We keep getting asked by electrochemistry labs for a flow cell that takes their disposable printed three-electrode strips. At the moment they pipette drops onto the strip, which is no good for continuous measurement. I want a small bench cell that passes a thin layer of buffer over the electrodes, up to 0.5 mL/min, and stays tight at 1 bar when a line blocks. Keep the liquid over the electrodes under 20 microlitres, with all three covered. No metal or glue may touch the sample, apart from the strip itself. Labs run it at 10 to 45 °C and flush it with water and mild detergent. Salty buffer will get spilled on it.

The strip is 41.5 mm long and 0.25 to 0.35 mm thick. Its head is 14 mm wide and 20 mm long, its tail 10 mm wide. The electrodes fill an 8.8 mm circle centred 10 mm from the head end. A socket pushes onto the tail, so the last 7 mm must stick out clear. Pump lines are 1/16 inch tube (1.59 mm) with the usual 1/4-28 UNF flat-bottom fittings. People must be able to change a strip by hand, without tools and without taking parts off. They want to see the strip from above and below, to spot bubbles and leaks. If the surface under the strip gets scratched, a lab should be able to replace it from its own cupboard. Tubing aside, it gets 90 x 60 mm of bench, strip included.

Figure on 200 a year, at no more than about 120 euros each to make. We're a small machining workshop with no money for moulds, and one person will put these together between other jobs.

---

**What the strip and the pump ask for**

The strip varies by 0.1 mm in thickness, and the seal must take that up. It has to press on the strip all round an 8.8 mm circle, yet no hard part may press there. At 1 bar the liquid pushes the cell open with 83 mm² x 0.1 MPa = 8.3 N, taking the seal line as 10.3 mm across. That is small. The harder loads are the squeeze of the seal and a user's overtightened clamp.

**What lies under the strip**

A solid metal bed would be stiff, but it is opaque and a scratch stays. A standard microscope slide is clear, flat and already in most labs. I take the 75 x 25 mm size, 1.2 mm thick, since it has to span a viewing window.

The slide lies in a pocket as deep as itself, so the strip slides off the glass without meeting a step. The pocket is 26.3 mm wide, which also admits 26 mm slides, and it is open at one end so that the glass pulls out. A 40 x 6 mm window below leaves broad ledges under the long edges of the glass.

The window is that narrow to spare the glass. At 20 mm wide it would let a 1.2 mm slide bend to an estimated 11 MPa at 1 bar, and a 1.0 mm one to 11 x 1.2² = 16 MPa. Worn plain glass is usually kept to about 7 MPa under lasting load. Over 6 mm, the liquid bends a 1.0 mm slide to 0.75 x 0.1 x 6² / 1.0² = 2.7 MPa. The seal's estimated 17 N, on a ring 10.3 mm across, is a line load of 0.53 N/mm and adds about 0.68 x 0.53 x 6 / 1.0² = 2.2 MPa. Together that is about 5 MPa.

**Strip across, liquid along**

If the strip lay along the slide, its electrodes could be at most 24.5 mm from the end of the base, because the tail must stick out. Ports in line with it would then crowd the socket. Ports to either side, clear of the view, would carry the clear plate past the 25 mm glass it rests on. So the strip lies across the slide and the liquid runs along it. The tail overhangs the 46 mm base by 31.5 - 23 = 8.5 mm. Four stick-on silicone feet, 8 mm high, lift the strip from 3 to 11 mm above the bench, which a socket more than about 6 mm thick would otherwise strike.

Clamp screws beyond the slide's ends would block its way out. Set 3 mm off the glass, with nuts 10 mm across, they would also take 75 + 2 x 8 = 91 mm, over the bench limit. They stand along the long sides instead, 30 x 31 mm apart, and the base is 80 mm long.

**A seal that forgives the strip**

A flat gasket 0.2 mm thick, squeezed by a quarter, gives 0.05 mm. The strip alone varies by twice that. A silicone O-ring, 8.5 x 1.5 mm and soft at Shore A 40, is squeezed to 1.15 mm. Stretching it 3.5% into place thins its cord to about 1.47 mm, so the squeeze is 22%. Strips from 0.25 to 0.35 mm change that to between about 19 and 25%.

The ring is stretched round the chamber's 8.8 mm roof, so it lifts with the plate and leaves the strip free. The roof stands 0.2 mm above a nominal strip: π/4 x 8.8² x 0.2 = 12 microlitres.

The squeeze must not depend on the user's fingers. The clear plate therefore lands on the glass on both sides of a 19 mm recess, which clears the strip's head by 2.5 mm a side. Once it has landed, further clamp force goes through the edges of the glass into the ledges, and the strip feels only the ring.

**Getting liquid in without crossing the seal**

Two ports directly above the chamber won't fit: their flanges are 10 mm across and the chamber is 8.8 mm. The ports stand 49 mm apart, which leaves the view clear, and channels lead inwards. An open groove in the underside would have to cross the ring and would leak there. So the plate has two layers: a 1.5 mm upper one with V-grooves in its underside, and a 2.5 mm floor that closes them. Two 0.8 mm holes open inside the ring.

The grooves are 0.5 mm wide at 60 degrees. For a triangular duct, 320 x viscosity x length x flow / (√3 x width⁴) gives about 520 Pa in each 21 mm groove at 0.5 mL/min. Both together lose 0.01 bar.

Both layers are cast acrylic, which is clear, suits water and detergent at 45 °C, and bonds to itself under heat. Glue could creep into the grooves and meet the sample.

**Threads for the tube fittings**

The fitting needs a socket about 8 mm deep, and the acrylic is 4 mm thick. A thicker plate with tapped holes would put repeated tightening into a material that cracks. Turned PEEK ports are glued on instead. An FKM O-ring in each port's spigot keeps liquid and glue apart, and the epoxy closes over the flange.

**Clamping by hand**

A cam latch closes to one height, so slides of different thickness would need springs as well as a hinge. Four M3 x 16 countersunk screws, driven up through the base, and four knurled nuts adapt by themselves. The thread's lead angle is atan(0.5 / (π x 2.68)) = 3.4 degrees, so friction holds it.

With a dry nut factor of 0.42, 50 N mm gives 50 / (0.42 x 3) = 40 N a nut. All four give 160 N, against 8.3 N from the liquid and an estimated 17 N from the ring.

The plate's ears have open notches for the screws. A closed hole would need a longer ear, loaded further outside the glass. With the notch, the nut's force lands about 0.3 mm outside the edge of the glass. The price is bending in the screw: 40 N x 2.7 mm / 1.34 mm³ + 40 / 4.5 = about 90 MPa.

Four turns let the plate rise by 2 mm, enough to pull the strip out with every nut still on.

**Making 200 a year**

Even a 6,000 euro mould would add 30 euros to each cell in the first year, a quarter of the target. So the base is milled from 3 mm 6061 sheet and anodised against salt. The nuts are turned from 6061 and anodised too.

The acrylic is milled from sheet. The two layers are bonded while their outer faces are still flat, so the press bears evenly. Recess, roof and ring groove are then cut in one set-up from the face that lands on the glass, which ties their depths together.

Screws, feet, slide, O-rings, tube fittings and FEP tube are bought, which serves the cost target and saves bench time.

**Putting it together**

1. Heat-bond the layers on pins in the notches, mill the recess and spot faces, and flush the channels.
2. Abrade the port feet and the plate, fit the port O-rings, glue and clamp the ports, then pour the fillets.
3. Drive the screws into the base with thread lock, wipe its underside clean and stick on the feet.
4. Stretch the ring round the roof. Lay in the slide, strip and plate, and tighten the nuts crosswise.
5. Fit tubes, ferrules and tube nuts, and check with dyed water.

**Check against the brief**

- Liquid over the electrodes: volume met. It is 15 microlitres with the thinnest strip, about 17 with the corner under the ring. Cover not met yet: all three electrodes are covered only if the strip is lined up to within about 0.4 mm, and nothing guides it there.
- Tight at 1 bar and 0.5 mL/min: to be tested. With cord, strip and groove all at their worst, the squeeze falls to about 12%.
- No metal or glue in the sample: met.
- Temperature and cleaning: met by the plastics and rubbers, of which acrylic gives way first, at about 80 °C. Not shown for the epoxy round the ports: some that cure at room temperature soften near 50 °C, so a grade that holds at 45 °C must be named before release. Acrylic rules out strong alcohol and the autoclave.
- Salty spills: to be tested. The aluminium is anodised and the screws are stainless, but the nuts' threads may wear through their coating. If they then corrode against the steel, the nuts must be made of plastic or brass.
- Strip thickness: to be tested along with the seal. A nominal ring is squeezed by about 19 to 25%.
- Tail clear by 7 mm: met in length, 8.5 mm. On its feet the cell holds the strip 11 mm above the bench, room for a socket about 22 mm thick with the strip at mid-height. The labs' own sockets must still be checked against that; a thicker one needs the cell at the bench's edge.
- Standard fittings: met, 1/4-28 with a flat floor 8 mm down.
- Strip change by hand, nothing removed: met.
- View from both sides: met from above, missed in part from below. There the window shows only a 6 mm band across the strip's head and the glass on either side. A leak shows there once it reaches that band; whether that is soon enough is to be tested. Bubbles show only from above, as the strip hides the chamber from below, and the cell must be picked up to look there. The buyer has yet to be asked whether that band is enough; if not, the window must be widened and the glass backed by a clear plate.
- Surface replaceable from the cupboard: met with a 1.2 mm slide. A 1.0 mm one also fits, but it bends more and leaves the strip a 0.2 mm step.
- Bench space: met, 80 x 54.5 mm with the strip.
- 120 euros: not costed. Stock sheet, bought fittings and no moulds serve it, but prices and hours must be added up before release. Whether one person can build 200 a year between other jobs isn't shown either; a first batch has to be timed.

Three weak spots remain. Nothing but the hand limits the torque: at 200 N mm the screws see about 360 MPa, and A2-70 yields at 450. A limit on the torque, such as a nut that slips, has to be worked out before release. The strip is lined up by eye, with about 0.4 mm before the ring touches an electrode. It needs stops that hold its head within that, less the 0.2 mm by which the plate can shift on its studs; where they can stand without blocking strip or slide has to be worked out. The glass bends over the window, to an estimated 5 MPa at 1 bar with a 1.0 mm slide, still to be tested with scratched slides before release; a scratched slide should be thrown away. A scratch is easily missed, and breaking glass can cut the hand that lifts the cell, so the window is kept to 6 mm, which costs most of the view from below and leaves that need open. The model below has no stops yet, and they hold up its release.

design.py (build123d, millimetres) builds the pieces and their assembly, and ends with product, the parts list, where each made piece names the folder of its shop programs. Its other words: bodies: what moves as one, the first standing still; joins: how the copies of a body hold; joints: a tree, each at 0 in the pose drawn; after: joints that move first; holds_by: the pair that keeps a setting, or hand, or load; lifts_off: kept on by its weight, or free to be pulled out; loose: taken away before the rest moves; flexible: thin and springy; stops: copies that meet at the end of a range; order: each copy with the way it comes from, and how far; show: about six seconds of the product at work; comes_out: pulls right out; prop: only held or worked on; bends: pressed aside as the other moves; in_place: wound, tied or threaded where it sits; yearly: how many are made in a year; spec: the ratings, loads, sizes and flows of such a product.

FILE: design.py
"""Clamped microfluidic flow cell for screen-printed electrodes."""
from math import degrees, radians, tan

from build123d import *


# Slide, ISO 8037
SLIDE_L, SLIDE_W, SLIDE_CORNER = 75, 25, 0.5
SLIDE_T = 1.2  # the thickest grade, as it spans the window under the seal

# Base
BASE_L, BASE_W, BASE_T, BASE_R, BASE_EDGE = 80, 46, 3, 2, 0.2
POCKET_L, POCKET_W, RELIEF_D, MOUTH_R = 75.5, 26.3, 2.5, 1  # for ISO 8037 slides, open at the right end
POCKET_DEPTH = SLIDE_T  # no slide stands proud, so the strip glides on over its edge
WINDOW_L, WINDOW_W, WINDOW_R = 40, 6, 2  # narrow, so that even a 1.0 mm slide bends little under the seal
REST_DX, REST_DY, REST_D, REST_H = 63, 29, 16, 8  # stick-on feet, which make room for a socket on the tail

# Studs: ISO 7046 screws, driven through the base from below and thread-locked
STUD_DX, STUD_DY = 30, 31
STUD_D, STUD_PITCH, STUD_L, STUD_EDGE = 3, 0.5, 16, 0.36
SINK_D, STUD_HEAD_D, CROSS_L, CROSS_W, CROSS_DEPTH = 6.3, 5.5, 3, 0.6, 1.5
SINK_DEPTH = (SINK_D - STUD_D) / 2

# Thumb nut
KNOB_D, KNOB_H, KNOB_EDGE, KNOB_FOOT_EDGE, KNOB_MOUTH_D = 10, 7, 0.3, 0.5, 4
KNURL_TEETH, KNURL_DEPTH, KNURL_HELIX = 30, 0.25, 30

# Electrode strip, about the centre of the working electrode; its insulating ink counts as film
HEAD_W, HEAD_L, TAIL_W, TAIL_END, STRIP_R = 14, 20, 10, 31.5, 1.5
STRIP_T, INK_T = 0.3, 0.02  # the cell takes strips of 0.25 to 0.35
TRACK_PITCH, TRACK_W, TRACK_START = 2.54, 1, 9  # for a 2.54 mm edge socket
PAD_W, PAD_L, PAD_MARGIN = 2, 6.5, 0.7
WORKING_D, RING_D, RING_W, LEAD_W = 5, 7.6, 1.2, 1.6
COUNTER_ARC, REFERENCE_ARC = (25, 200), (-45, 45)  # start and span

# Channel plate, and the floor that closes its grooves
PLATE_L, PLATE_W, PLATE_R, PORT_DX = 61, 25, 1, 49
PLATE_T, FLOOR_T, VIA_DX, BORE_D = 1.5, 2.5, 7, 0.8
GROOVE_W, GROOVE_ANGLE = 0.5, 60
GROOVE_DEPTH = GROOVE_W / 2 / tan(radians(GROOVE_ANGLE / 2))
EAR_R, EAR_H, EAR_BLEND, NOTCH_D = 5, 2.5, 2, 3.4  # an ear under each thumb nut, notched for the stud
RECESS_W, RECESS_DEPTH = 19, 0.8  # clears the strip by 2.5 a side, and runs right across

# Chamber of 12 microlitres: a roof, the gasket's groove round it, and a rim that backs the gasket
CHAMBER_D, RIM_D = 8.8, 15.5
CHAMBER_H = 0.2
GASKET_ID, GASKET_CORD, SQUEEZE = 8.5, 1.5, 0.35  # O-ring of Shore A 40, to spare the glass
SEAT_D = 12.7  # the ring is stretched round the roof, lifts with it and keeps the groove dry; this wall backs it
ROOF_DEPTH, SEAT_DEPTH = STRIP_T + CHAMBER_H, STRIP_T + GASKET_CORD - SQUEEZE

# Port, 1/4-28 UNF flat bottom
PORT_D, PORT_H, PORT_EDGE, PORT_MOUTH_D, FLANGE_D, FLANGE_H = 8.6, 12, 0.2, 6.8, 10, 1.2
THREAD_D, THREAD_PITCH, TAP_DRILL = 6.35, 0.907, 5.5
SOCKET_DEPTH, THREAD_DEPTH = 8, 5.2
UNDERCUT_D, UNDERCUT_W = 6.5, 2.5  # takes the tap's lead, so that the nut runs down to its ferrule
ORING_ID, ORING_CORD, GLAND_D, GLAND_DEPTH = 2.5, 1, 4.4, 0.8  # the gland grips its ring
SPIGOT_D, SPOT_D, SPOT_DEPTH, GLUE_LINE = 6, 6.2, 0.4, 0.1  # the spigot bottoms in a spot face and dams the glue
SPIGOT_H = SPOT_DEPTH + GLUE_LINE
GLUE_D, GLUE_H, GLUE_BULGE = 12, 3, 0.15

# Flangeless fitting, 1/4-28 UNF, for 1/16 inch tube
SHANK_L, GRIP_D, GRIP_H, GRIP_R, HOLLOW_D = 8.9, 9.4, 10, 0.9, 6
RIBS, FLUTE_D = 30, 0.6
NUT_LIFT, TIP_EDGE, HOLLOW_DEPTH = 1.3, 0.5, 8  # the tip stands off the port's floor
FOOT_D, FOOT_H, CONE_D, NOSE_D, CONE_H = 4.6, 1, 3.4, 2.4, 3  # ferrule
BITE = 0.04  # the nut closes the ferrule on the tube by this much
TUBE_OD, TUBE_ID = 1.59, 0.8
TUBE_RISE, TUBE_BENDS = 14.3, [(10, 35), (70, 22)]  # radius and angle of each; the runs on to pump and waste are left off

# Places in the stack
POCKET_X = BASE_L / 2 - POCKET_L
SLIDE_X = (BASE_L - SLIDE_L) / 2
CELL_X = SLIDE_X - (SLIDE_L - PLATE_L) / 2
SLIDE_Z = REST_H + BASE_T - POCKET_DEPTH
GLASS_Z = SLIDE_Z + SLIDE_T
INK_Z = GLASS_Z + STRIP_T
TOP_Z = GLASS_Z + FLOOR_T + PLATE_T
PORT_Z = TOP_Z + GLUE_LINE
SOCKET_Z = PORT_Z + PORT_H - SOCKET_DEPTH
STUDS = [(CELL_X + i * STUD_DX / 2, j * STUD_DY / 2) for i, j in [(-1, -1), (1, -1), (1, 1), (-1, 1)]]
PORTS = INLET, OUTLET = [(CELL_X + i * PORT_DX / 2, 0) for i in (-1, 1)]
FEET = [(i * REST_DX / 2, j * REST_DY / 2) for i, j in [(-1, -1), (1, -1), (1, 1), (-1, 1)]]
UP, DOWN = (Align.CENTER, Align.CENTER, Align.MIN), (Align.CENTER, Align.CENTER, Align.MAX)
BACKWARD, FORWARD = (Align.CENTER, Align.MIN), (Align.CENTER, Align.MAX)


def make_base():
    with BuildPart() as base:
        with BuildSketch():
            RectangleRounded(BASE_L, BASE_W, BASE_R)
        extrude(amount=BASE_T)
        chamfer(base.edges().filter_by(Plane.XY), BASE_EDGE)
        with BuildSketch(Plane.XY.offset(BASE_T - POCKET_DEPTH)) as pocket:
            with Locations((BASE_L / 2, 0)):
                Rectangle(POCKET_L, POCKET_W, align=(Align.MAX, Align.CENTER))
                Rectangle(MOUTH_R, BASE_W, align=(Align.MIN, Align.CENTER))
            fillet(pocket.vertices().group_by(Axis.X)[1].sort_by(Axis.Y)[1:3], MOUTH_R)
            for side in (-1, 1):
                SlotCenterPoint((POCKET_X + RELIEF_D, side * (POCKET_W / 2 - RELIEF_D)), (POCKET_X, side * POCKET_W / 2), RELIEF_D)
        extrude(amount=POCKET_DEPTH, mode=Mode.SUBTRACT)
        with BuildSketch(), Locations((CELL_X, 0)):
            RectangleRounded(WINDOW_L, WINDOW_W, WINDOW_R)
        extrude(amount=BASE_T, mode=Mode.SUBTRACT)
        with Locations(*[Location((x, y, 0), (180, 0, 0)) for x, y in STUDS]):
            CounterSinkHole(STUD_D / 2, SINK_D / 2, counter_sink_angle=90)
    return base.part


def make_foot():
    with BuildPart() as foot:
        Cylinder(REST_D / 2, REST_H, align=UP)
    return foot.part


def make_stud():
    with BuildPart() as stud:
        Cone(SINK_D / 2, STUD_D / 2, SINK_DEPTH, align=UP)
        Cylinder(STUD_HEAD_D / 2, SINK_DEPTH, align=UP, mode=Mode.INTERSECT)
        Cylinder(STUD_D / 2, STUD_L, align=UP)
        chamfer(stud.edges().sort_by(Axis.Z)[-1], STUD_EDGE)
        with PolarLocations(0, 2, angular_range=180):
            Box(CROSS_L, CROSS_W, CROSS_DEPTH, align=UP, mode=Mode.SUBTRACT)
    return stud.part


def make_thumb_nut():
    """The clamping face lies at z = 0; two hands of teeth cross to a diamond knurl."""
    radii = [KNOB_D / 2 - KNURL_DEPTH, KNOB_D / 2 + KNURL_DEPTH / 2] * KNURL_TEETH
    twist = degrees(KNOB_H * tan(radians(KNURL_HELIX)) / (KNOB_D / 2))
    with BuildPart() as nut:
        Cylinder(KNOB_D / 2, KNOB_H, align=UP)
        chamfer(nut.edges().sort_by(Axis.Z)[-1], KNOB_EDGE)
        chamfer(nut.edges().sort_by(Axis.Z)[0], KNOB_FOOT_EDGE)
        with BuildSketch(mode=Mode.PRIVATE) as teeth:
            Polygon(*[Vector(r, 0).rotate(Axis.Z, n * 180 / KNURL_TEETH) for n, r in enumerate(radii)], align=None)
        for hand in (1, -1):
            add(Solid.extrude_linear_with_rotation(teeth.face(), (0, 0, 0), (0, 0, KNOB_H), hand * twist), mode=Mode.INTERSECT)
        with Locations((0, 0, KNOB_H)):
            CounterSinkHole(STUD_D / 2, KNOB_MOUTH_D / 2, counter_sink_angle=90)
    return nut.part


def make_slide():
    with BuildPart() as slide:
        Box(SLIDE_L, SLIDE_W, SLIDE_T, align=UP)
        chamfer(slide.edges().filter_by(Axis.Z), SLIDE_CORNER)
    return slide.part


def manifold_outline():
    with BuildSketch() as outline:
        RectangleRounded(PLATE_L, PLATE_W, PLATE_R)
        with GridLocations(STUD_DX, PLATE_W + 2 * (EAR_H - EAR_R), 2, 2):
            Circle(EAR_R)
        fillet(outline.vertices().filter_by(lambda root: abs(root.X) < STUD_DX / 2 + EAR_R), EAR_BLEND)
    return outline.sketch


def make_channel_plate():
    """A V-groove in the underside runs from each port's hole to above the chamber."""
    with BuildPart() as plate:
        extrude(manifold_outline(), PLATE_T)
        with GridLocations(STUD_DX, STUD_DY, 2, 2):
            Hole(NOTCH_D / 2)
        for side in (-1, 1):
            with BuildSketch(Plane.YZ.offset(side * VIA_DX / 2)):
                Polygon((-GROOVE_W / 2, 0), (GROOVE_W / 2, 0), (0, GROOVE_DEPTH), align=None)
            extrude(amount=side * (PORT_DX - VIA_DX) / 2, mode=Mode.SUBTRACT)
        with GridLocations(VIA_DX, 0, 2, 1):
            Cone(GROOVE_W / 2, 0, GROOVE_DEPTH, rotation=(0, 0, 90), align=UP, mode=Mode.SUBTRACT)
        with Locations((0, 0, PLATE_T)), GridLocations(PORT_DX, 0, 2, 1):
            CounterBoreHole(BORE_D / 2, SPOT_D / 2, SPOT_DEPTH)
    return plate.part


def make_channel_floor():
    """It lands on the slide beside the strip, which sets the squeeze and keeps the nuts' load off the window; the ears stay clear."""
    with BuildPart() as floor:
        extrude(manifold_outline(), FLOOR_T)
        with GridLocations(STUD_DX, STUD_DY, 2, 2):
            Hole(NOTCH_D / 2)
        with BuildSketch():
            Rectangle(PLATE_L, STUD_DY)
            Rectangle(PLATE_L, PLATE_W, mode=Mode.SUBTRACT)
            Rectangle(RECESS_W, PLATE_W)
            Circle(RIM_D / 2, mode=Mode.SUBTRACT)
        extrude(amount=RECESS_DEPTH, mode=Mode.SUBTRACT)
        Cylinder(RIM_D / 2, ROOF_DEPTH, align=UP, mode=Mode.SUBTRACT)
        with BuildSketch():
            Circle(SEAT_D / 2)
            Circle(CHAMBER_D / 2, mode=Mode.SUBTRACT)
        extrude(amount=SEAT_DEPTH, mode=Mode.SUBTRACT)
        with GridLocations(VIA_DX, 0, 2, 1):
            Hole(BORE_D / 2)
    return floor.part


def make_gasket():
    with BuildPart() as gasket:
        Torus((GASKET_ID + GASKET_CORD) / 2, GASKET_CORD / 2)
    return gasket.part


def make_port():
    with BuildPart() as port:
        Cylinder(PORT_D / 2, PORT_H, align=UP)
        chamfer(port.edges().sort_by(Axis.Z)[-1], PORT_EDGE)
        Cylinder(FLANGE_D / 2, FLANGE_H, align=UP)
        Cylinder(SPIGOT_D / 2, SPIGOT_H, align=DOWN)
        with Locations((0, 0, PORT_H)):
            CounterSinkHole(THREAD_D / 2, PORT_MOUTH_D / 2, THREAD_DEPTH, counter_sink_angle=90)
            CounterBoreHole(BORE_D / 2, TAP_DRILL / 2, SOCKET_DEPTH)
        with Locations((0, 0, PORT_H - THREAD_DEPTH)):
            Cylinder(UNDERCUT_D / 2, UNDERCUT_W, align=DOWN, mode=Mode.SUBTRACT)
        with Locations((0, 0, -SPIGOT_H)):
            Cylinder(GLAND_D / 2, GLAND_DEPTH, align=UP, mode=Mode.SUBTRACT)
    return port.part


def make_port_seal():
    with BuildPart() as seal:
        Torus((ORING_ID + ORING_CORD) / 2, ORING_CORD / 2)
    return seal.part


def make_glue_fillet():
    """It runs under the port's flange and closes over it."""
    top, toe, ledge = (PORT_D / 2, GLUE_H), (GLUE_D / 2, 0), GLUE_LINE + FLANGE_H
    with BuildPart() as glue:
        with BuildSketch(Plane.XZ):
            with BuildLine():
                Polyline(top, (PORT_D / 2, ledge), (FLANGE_D / 2, ledge), (FLANGE_D / 2, GLUE_LINE),
                         (SPOT_D / 2, GLUE_LINE), (SPOT_D / 2, 0), toe)
                SagittaArc(top, toe, GLUE_BULGE)
            make_face()
        revolve(axis=Axis.Z)
    return glue.part


def make_ferrule():
    with BuildPart() as ferrule:
        Cylinder(FOOT_D / 2, FOOT_H, align=UP)
        with Locations((0, 0, FOOT_H)):
            Cone(CONE_D / 2, NOSE_D / 2, CONE_H, align=UP)
        Hole((TUBE_OD - BITE) / 2)
    return ferrule.part


def make_tube_nut():
    """Its origin lies on the port's floor, as the ferrule's does."""
    neck = NUT_LIFT + SHANK_L
    with BuildPart() as nut:
        with Locations((0, 0, neck)):
            Cylinder(GRIP_D / 2, GRIP_H, align=UP)
            fillet(nut.edges().filter_by(GeomType.CIRCLE), GRIP_R)
            with PolarLocations(GRIP_D / 2, RIBS, 180 / RIBS):
                Cylinder(FLUTE_D / 2, GRIP_H, align=UP, mode=Mode.SUBTRACT)
            Cylinder(THREAD_D / 2, SHANK_L, align=DOWN)
        chamfer(nut.edges().sort_by(Axis.Z)[0], TIP_EDGE)
        with Locations((0, 0, neck + GRIP_H)):
            CounterBoreHole(NOSE_D / 2, HOLLOW_D / 2, HOLLOW_DEPTH)
        with Locations((0, 0, FOOT_H)):
            Cone((CONE_D - BITE) / 2, (NOSE_D - BITE) / 2, CONE_H, align=UP, mode=Mode.SUBTRACT)
    return nut.part


def tube_path():
    with BuildLine(Plane.XZ) as path:
        run = Line((0, 0), (0, TUBE_RISE))
        for radius, angle in TUBE_BENDS:
            run = JernArc(run @ 1, run % 1, radius, angle)
    return path.wire()


def make_inlet_tube():
    path = tube_path()
    with BuildPart() as tube:
        with BuildSketch():
            Circle(TUBE_OD / 2)
            Circle(TUBE_ID / 2, mode=Mode.SUBTRACT)
        sweep(path=path)
    return tube.part


def make_outlet_tube():
    return make_inlet_tube().rotate(Axis.Z, 180)  # leads the waste away past the right end


def make_strip_film():
    with BuildPart() as film:
        with BuildSketch() as outline:
            Rectangle(HEAD_W, HEAD_L)
            Rectangle(TAIL_W, TAIL_END, align=FORWARD)
            rows = outline.vertices().group_by(Axis.Y)
            fillet(rows[0] + rows[-1], STRIP_R)
        extrude(amount=STRIP_T)
    return film.part


def make_track():
    with BuildPart() as track:
        with BuildSketch(), Locations((0, PAD_MARGIN - TAIL_END)):
            Rectangle(PAD_W, PAD_L, align=BACKWARD)
            Rectangle(TRACK_W, TAIL_END - PAD_MARGIN - TRACK_START, align=BACKWARD)
        extrude(amount=INK_T)
    return track.part


def make_working_electrode():
    with BuildPart() as electrode:
        with BuildSketch():
            Circle(WORKING_D / 2)
            Rectangle(LEAD_W, TRACK_START, align=FORWARD)
        extrude(amount=INK_T)
    return electrode.part


def arc_electrode(arc, track_x):
    """An arc round the working electrode, with a lead to its track."""
    with BuildPart() as electrode:
        with BuildSketch():
            with BuildLine(mode=Mode.PRIVATE) as centre:
                CenterArc((0, 0), RING_D / 2, *arc)
            SlotArc(centre.wire(), RING_W)
            with Locations((track_x, -TRACK_START)):
                Rectangle(LEAD_W, TRACK_START - WORKING_D / 2, align=BACKWARD)
        extrude(amount=INK_T)
    return electrode.part


def make_counter_electrode():
    return arc_electrode(COUNTER_ARC, -TRACK_PITCH)


def make_reference_electrode():
    return arc_electrode(REFERENCE_ARC, TRACK_PITCH)


if __name__ == "__main__":
    stud, thumb_nut, track = make_stud(), make_thumb_nut(), make_track()
    foot = make_foot()
    port, port_seal, glue_fillet = make_port(), make_port_seal(), make_glue_fillet()
    ferrule, tube_nut = make_ferrule(), make_tube_nut()
    assembly = Compound(children=[
        Location((0, 0, REST_H)) * make_base(),  # Base-1
        *[Location((x, y, REST_H)) * stud for x, y in STUDS],  # Stud
        *[Location((x, y, 0)) * foot for x, y in FEET],  # Foot
        Location((SLIDE_X, 0, SLIDE_Z)) * make_slide(),  # Slide-1
        Location((CELL_X, 0, GLASS_Z)) * make_strip_film(),  # Strip film-1
        *[Location((CELL_X + i * TRACK_PITCH, 0, INK_Z)) * track for i in (-1, 0, 1)],  # Track
        Location((CELL_X, 0, INK_Z)) * make_counter_electrode(),  # Counter electrode-1
        Location((CELL_X, 0, INK_Z)) * make_working_electrode(),  # Working electrode-1
        Location((CELL_X, 0, INK_Z)) * make_reference_electrode(),  # Reference electrode-1
        Location((CELL_X, 0, INK_Z + (GASKET_CORD - SQUEEZE) / 2)) * make_gasket(),  # Gasket-1
        Location((CELL_X, 0, GLASS_Z)) * make_channel_floor(),  # Channel floor-1
        Location((CELL_X, 0, GLASS_Z + FLOOR_T)) * make_channel_plate(),  # Channel plate-1
        *[Location((x, y, TOP_Z)) * thumb_nut for x, y in STUDS],  # Thumb nut
        *[Location((x, y, TOP_Z - SPOT_DEPTH + GLAND_DEPTH / 2)) * port_seal for x, y in PORTS],  # Port seal
        *[Location((x, y, PORT_Z)) * port for x, y in PORTS],  # Port
        *[Location((x, y, TOP_Z)) * glue_fillet for x, y in PORTS],  # Glue fillet
        *[Location((x, y, SOCKET_Z)) * ferrule for x, y in PORTS],  # Ferrule
        *[Location((x, y, SOCKET_Z)) * tube_nut for x, y in PORTS],  # Tube nut
        Location((*INLET, SOCKET_Z)) * make_inlet_tube(),  # Inlet tube-1
        Location((*OUTLET, SOCKET_Z)) * make_outlet_tube(),  # Outlet tube-1
    ])


def copies(name, count):
    return [f"{name}-{n + 1}" for n in range(count)]


def act(name, joint, grip, at, hold, by, curve):
    return {"act": name, "joint": joint, "from": curve[0][0], "to": curve[-1][0], "grip": grip, "at": at, "hold": hold,
            "by": by, "curve": curve, "source": "worked"}


SENSOR = f"screen-printed three-electrode strip on PET, head {HEAD_W} wide, {STRIP_T} thick"
ELECTRODES = ["Counter electrode-1", "Working electrode-1", "Reference electrode-1"]
STRIP = ["Strip film-1", *copies("Track", 3), *ELECTRODES]
CLAMPS = {n: f"clamp {n}" for n in (1, 2, 3, 4)}
TUBES = {1: "Inlet tube-1", 2: "Outlet tube-1"}
ABOVE, BELOW = [0, 0, 1], [0, 0, -1]

# Travels; slack nuts let the plate rise on the studs, far enough to change strip or slide
NUT_OFF, NUT_SLACK, FITTING_OFF = (REST_H + STUD_L - TOP_Z) / STUD_PITCH * 360, 4 * 360, 7.5 * 360
PLATE_UP, TUBE_UP, STRIP_OUT = NUT_SLACK / 360 * STUD_PITCH, FITTING_OFF / 360 * THREAD_PITCH, 25
NUT_TOUCH = SQUEEZE / STUD_PITCH * 360
SLACK = dict.fromkeys(CLAMPS.values(), NUT_SLACK)
OPEN = {**SLACK, "lift": PLATE_UP}

# Where the hand takes hold, and what resists it; suction and the socket's force are estimates
KNOB_AT = [STUDS[0][0], STUDS[0][1] - KNOB_D / 2, TOP_Z + KNOB_H / 2]
KNOB_BY = [["Thumb nut-1", "Stud-1"], ["Thumb nut-1", "Channel plate-1"], ["Gasket-1", "Strip film-1"]]
FITTING_AT = [INLET[0], -GRIP_D / 2, SOCKET_Z + NUT_LIFT + SHANK_L + GRIP_H / 2]
FITTING_BY = [["Tube nut-1", "Port-1"], ["Tube nut-1", "Ferrule-1"]]
PLATE_AT = [OUTLET[0], -PLATE_W / 2, TOP_Z - PLATE_T / 2]
TAIL_AT = [CELL_X, PAD_L / 2 - TAIL_END, INK_Z]
TUBE_AT = list(Vector(*INLET, SOCKET_Z) + tube_path() @ 0.8)

product = {
    "name": "Microfluidic flow cell for screen-printed electrodes",
    "yearly": 200,
    "pieces": {
        "Base": {"folder": "base", "material": "aluminium 6061-T6", "finish": "#0a86c0 anodised aluminium"},
        "Thumb nut": {"folder": "thumb_nut", "material": "aluminium 6061-T6", "finish": "#0a78c0 anodised aluminium"},
        "Channel plate": {"folder": "channel_plate", "material": "acrylic", "finish": "clear"},
        "Channel floor": {"folder": "channel_floor", "material": "acrylic", "finish": "clear"},
        "Port": {"folder": "port", "material": "PEEK", "finish": "#b3a385 plastic",
                 "threads": [{"male": False, "d": THREAD_D, "pitch": THREAD_PITCH,
                              "from": [0, 0, PORT_H], "to": [0, 0, PORT_H - THREAD_DEPTH]}]},
        "Stud": {"bought": f"countersunk screw ISO 7046 M{STUD_D}x{STUD_L} A2-70", "material": "stainless steel 304", "finish": "stainless steel",
                 "threads": [{"male": True, "d": STUD_D, "pitch": STUD_PITCH, "from": [0, 0, SINK_DEPTH], "to": [0, 0, STUD_L]}]},
        "Slide": {"bought": f"microscope slide {SLIDE_L} x {SLIDE_W} x {SLIDE_T}, ground edges", "material": "soda-lime glass", "finish": "clear"},
        "Foot": {"bought": f"self-adhesive silicone foot {REST_D} x {REST_H}", "material": "silicone", "finish": "clear"},
        "Gasket": {"bought": f"ORING {GASKET_ID}x{GASKET_CORD}", "material": "silicone", "finish": "clear"},
        "Port seal": {"bought": f"ORING {ORING_ID}x{ORING_CORD}", "material": "rubber FKM"},
        "Glue fillet": {"bought": "clear two-part epoxy resin", "material": "epoxy", "finish": "clear", "grams": 0.1},
        "Tube nut": {"bought": "flangeless fitting nut 1/4-28 UNF for 1/16 inch tube", "material": "PEEK", "finish": "#c2a878 plastic",
                     "threads": [{"male": True, "d": THREAD_D, "pitch": THREAD_PITCH,
                                  "from": [0, 0, NUT_LIFT], "to": [0, 0, NUT_LIFT + SHANK_L]}]},
        "Ferrule": {"bought": "flangeless ferrule for 1/16 inch tube", "material": "ETFE", "finish": "#d9a021 plastic"},
        "Inlet tube": {"bought": "FEP tubing 1/16 inch, bore 0.8", "material": "FEP", "finish": "clear", "flexible": True},
        "Outlet tube": {"bought": "FEP tubing 1/16 inch, bore 0.8, waste line", "material": "FEP", "finish": "clear", "flexible": True},
        "Strip film": {"bought": SENSOR, "material": "PET", "finish": "#9db8ac plastic", "prop": True},
        "Track": {"bought": SENSOR, "material": "silver ink", "finish": "#e8e6dc paint", "prop": True},
        "Counter electrode": {"bought": SENSOR, "material": "carbon ink", "finish": "#55524f paint", "prop": True},
        "Working electrode": {"bought": SENSOR, "material": "carbon ink", "finish": "#55524f paint", "prop": True},
        "Reference electrode": {"bought": SENSOR, "material": "silver ink", "finish": "#e8e6dc paint", "prop": True},
    },
    "bodies": {
        "base": ["Base-1", *copies("Stud", 4), *copies("Foot", 4)],
        "slide": ["Slide-1"],
        "strip": STRIP,
        "plate": ["Channel plate-1", "Channel floor-1", "Gasket-1", *copies("Port", 2), *copies("Port seal", 2), *copies("Glue fillet", 2)],
        **{f"thumb nut {n}": [f"Thumb nut-{n}"] for n in CLAMPS},
        **{f"tube nut {n}": [f"Tube nut-{n}"] for n in TUBES},
        **{f"tube {n}": [tube, f"Ferrule-{n}"] for n, tube in TUBES.items()},
    },
    "joins": [
        ["Channel floor-1", "Channel plate-1", "weld"],  # heat-bonded between flat platens, on pins in the four notches
        ["Gasket-1", "Channel floor-1", "press"],
        *[[name, "Base-1", "glue"] for name in copies("Foot", 4)],  # by their own adhesive
        *[[f"Port seal-{n}", f"Port-{n}", "press"] for n in TUBES],
        *[[f"Port-{n}", "Channel plate-1", "glue"] for n in TUBES],  # both abraded, and clamped until the epoxy has cured
        *[[f"Glue fillet-{n}", other, "glue"] for n in TUBES for other in (f"Port-{n}", "Channel plate-1")],
        *[[f"Ferrule-{n}", tube, "crimp"] for n, tube in TUBES.items()],  # grips only as the nut's cone closes it
    ],
    "joints": [
        *[{"name": CLAMPS[n], "type": "screw", "on": "base", "moves": f"thumb nut {n}", "at": [x, y, TOP_Z], "axis": ABOVE,
           "pitch": STUD_PITCH, "range": [0, NUT_OFF], "comes_out": True, "holds_by": [f"Thumb nut-{n}", "Channel plate-1"]}
          for n, (x, y) in enumerate(STUDS, 1)],
        {"name": "lift", "type": "slide", "on": "base", "moves": "plate", "at": [CELL_X, 0, TOP_Z], "axis": ABOVE,
         "range": [0, PLATE_UP], "after": SLACK, "lifts_off": True, "holds_by": "hand"},
        {"name": "strip", "type": "slide", "on": "base", "moves": "strip", "at": [CELL_X, 0, GLASS_Z], "axis": [0, -1, 0],
         "range": [0, STRIP_OUT], "after": OPEN, "loose": True},
        {"name": "slide", "type": "slide", "on": "base", "moves": "slide", "at": [CELL_X, 0, SLIDE_Z], "axis": [1, 0, 0],
         "range": [0, SLIDE_L], "after": OPEN, "loose": True},
        *[{"name": f"fitting {n}", "type": "screw", "on": "plate", "moves": f"tube nut {n}", "at": [x, y, SOCKET_Z], "axis": ABOVE,
           "pitch": THREAD_PITCH, "range": [0, FITTING_OFF], "comes_out": True, "holds_by": [f"Tube nut-{n}", f"Ferrule-{n}"]}
          for n, (x, y) in enumerate(PORTS, 1)],
        *[{"name": f"tube {n}", "type": "slide", "on": "plate", "moves": f"tube {n}", "at": [x, y, SOCKET_Z], "axis": ABOVE,
           "range": [0, TUBE_UP], "after": {f"fitting {n}": FITTING_OFF}, "comes_out": True}
          for n, (x, y) in enumerate(PORTS, 1)],  # the unscrewed nut stays on its tube and leaves with it
    ],
    "stops": [
        {"joint": "lift", "at": 0, "between": ["Channel floor-1", "Slide-1"]},
        {"joint": "lift", "at": PLATE_UP, "between": ["Channel plate-1", "Thumb nut-1"]},
        *[{"joint": clamp, "at": 0, "between": [f"Thumb nut-{n}", "Channel plate-1"]} for n, clamp in CLAMPS.items()],
        *[{"joint": f"tube {n}", "at": 0, "between": [f"Ferrule-{n}", f"Port-{n}"]} for n in TUBES],
    ],
    "bends": [[tube, f"Tube nut-{n}"] for n, tube in TUBES.items()],
    "order": [
        {"put": ["Base-1"]},
        {"put": copies("Stud", 4), "from": BELOW, "travel": 20},
        {"put": copies("Foot", 4), "from": BELOW, "travel": 20},
        {"put": ["Slide-1"], "from": ABOVE, "travel": 20},
        {"put": STRIP, "from": ABOVE, "travel": 20},
        *[{"group": f"port {n}", "steps": [
            {"put": [f"Port-{n}"]},
            {"put": [f"Port seal-{n}"], "from": BELOW, "travel": 10}]} for n in TUBES],
        {"group": "manifold", "steps": [
            {"put": ["Channel floor-1"]},
            {"put": ["Channel plate-1"], "from": ABOVE, "travel": 10},
            *[{"put": [f"@port {n}"], "from": ABOVE, "travel": 10} for n in TUBES],
            {"put": copies("Glue fillet", 2), "in_place": "poured"},
            {"put": ["Gasket-1"], "from": BELOW, "travel": 10}]},
        {"put": ["@manifold"], "from": ABOVE, "travel": 20},
        {"put": copies("Thumb nut", 4), "from": ABOVE, "travel": 20},
        *[{"group": f"line {n}", "steps": [
            {"put": [tube]},
            {"put": [f"Tube nut-{n}"], "from": BELOW, "travel": 25},
            {"put": [f"Ferrule-{n}"], "from": BELOW, "travel": 10}]} for n, tube in TUBES.items()],
        *[{"put": [f"@line {n}"], "from": ABOVE, "travel": 20} for n in TUBES],
    ],
    "show": [
        {"move": SLACK, "seconds": 1.3},
        {"move": {"lift": PLATE_UP}, "seconds": 0.5},
        {"move": {"strip": STRIP_OUT}, "seconds": 1.2},
        {"move": {"strip": 0}, "seconds": 1.2},
        {"move": {"lift": 0}, "seconds": 0.5},
        {"move": dict.fromkeys(CLAMPS.values(), 0), "seconds": 1.3},
    ],
    "spec": {
        "mates": [["Port-1", "1/4-28 port"], ["Tube nut-1", "1/4-28 fitting"], ["Slide-1", "slide"]],
        "wetted": [*TUBES.values(), *copies("Ferrule", 2), *copies("Port", 2), *copies("Port seal", 2),
                   "Channel plate-1", "Channel floor-1", "Gasket-1", "Strip film-1", *ELECTRODES],
        "meets": ["water"], "range_c": [10, 45], "bar": 1, "grams": 54,
        "flows": [{"of": "water", "bar": 1, "in": [*INLET, SOCKET_Z + TUBE_RISE], "out": [*OUTLET, SOCKET_Z + TUBE_RISE], "bore": CHAMBER_H}],
        "acts": [
            act("thumb nut slack", "clamp 1", "Thumb nut-1", KNOB_AT, "Base-1", KNOB_BY, [[0, 40], [15, 4], [NUT_TOUCH, 1], [NUT_SLACK, 1]]),
            act("lift", "lift", "Channel plate-1", PLATE_AT, "Base-1", [], [[SQUEEZE, 0.1], [PLATE_UP, 0.1]]),  # the gasket has raised it so far
            act("pull strip out", "strip", "Strip film-1", TAIL_AT, "Base-1", [["Strip film-1", "Slide-1"], "suction of the wet film"],
                [[0, 0.2], [2, 0.05], [STRIP_OUT, 0.01]]),
            act("push slide home", "slide", "Slide-1", [BASE_L / 2, 0, SLIDE_Z + SLIDE_T / 2], "Base-1", [["Slide-1", "Base-1"]],
                [[SLIDE_L, 0.02], [0, 0.02]]),
            act("push strip in", "strip", "Strip film-1", TAIL_AT, "Base-1", [["Strip film-1", "Slide-1"]], [[STRIP_OUT, 0.01], [0, 0.01]]),
            act("lower plate", "lift", "Channel plate-1", PLATE_AT, "Base-1", [], [[PLATE_UP, -0.1], [SQUEEZE, -0.1]]),
            act("thumb nut tight", "clamp 1", "Thumb nut-1", KNOB_AT, "Base-1", KNOB_BY, [[NUT_SLACK, 1], [NUT_TOUCH, 1], [15, 5], [0, 50]]),
            act("push tube into port", "tube 1", "Inlet tube-1", TUBE_AT, "Port-1", [["Inlet tube-1", "Tube nut-1"]],
                [[TUBE_UP, 0.003], [0, 0.003]]),  # free until the nut closes the ferrule
            act("fitting nut", "fitting 1", "Tube nut-1", FITTING_AT, "Port-1", FITTING_BY, [[FITTING_OFF, 2], [50, 3], [25, 70], [0, 130]]),
            {"act": "push socket on pads", "mate": "three-way edge socket", "grip": "Strip film-1", "at": TAIL_AT, "hold": "Base-1",
             "by": ["the bought socket's contacts"], "curve": [[0, 0], [1, 3], [2, 1.5], [5, 1.5]], "source": "worked"},
            act("fitting nut open", "fitting 1", "Tube nut-1", FITTING_AT, "Port-1", FITTING_BY, [[0, 100], [25, 50], [50, 3], [FITTING_OFF, 2]]),
        ],
    },
}
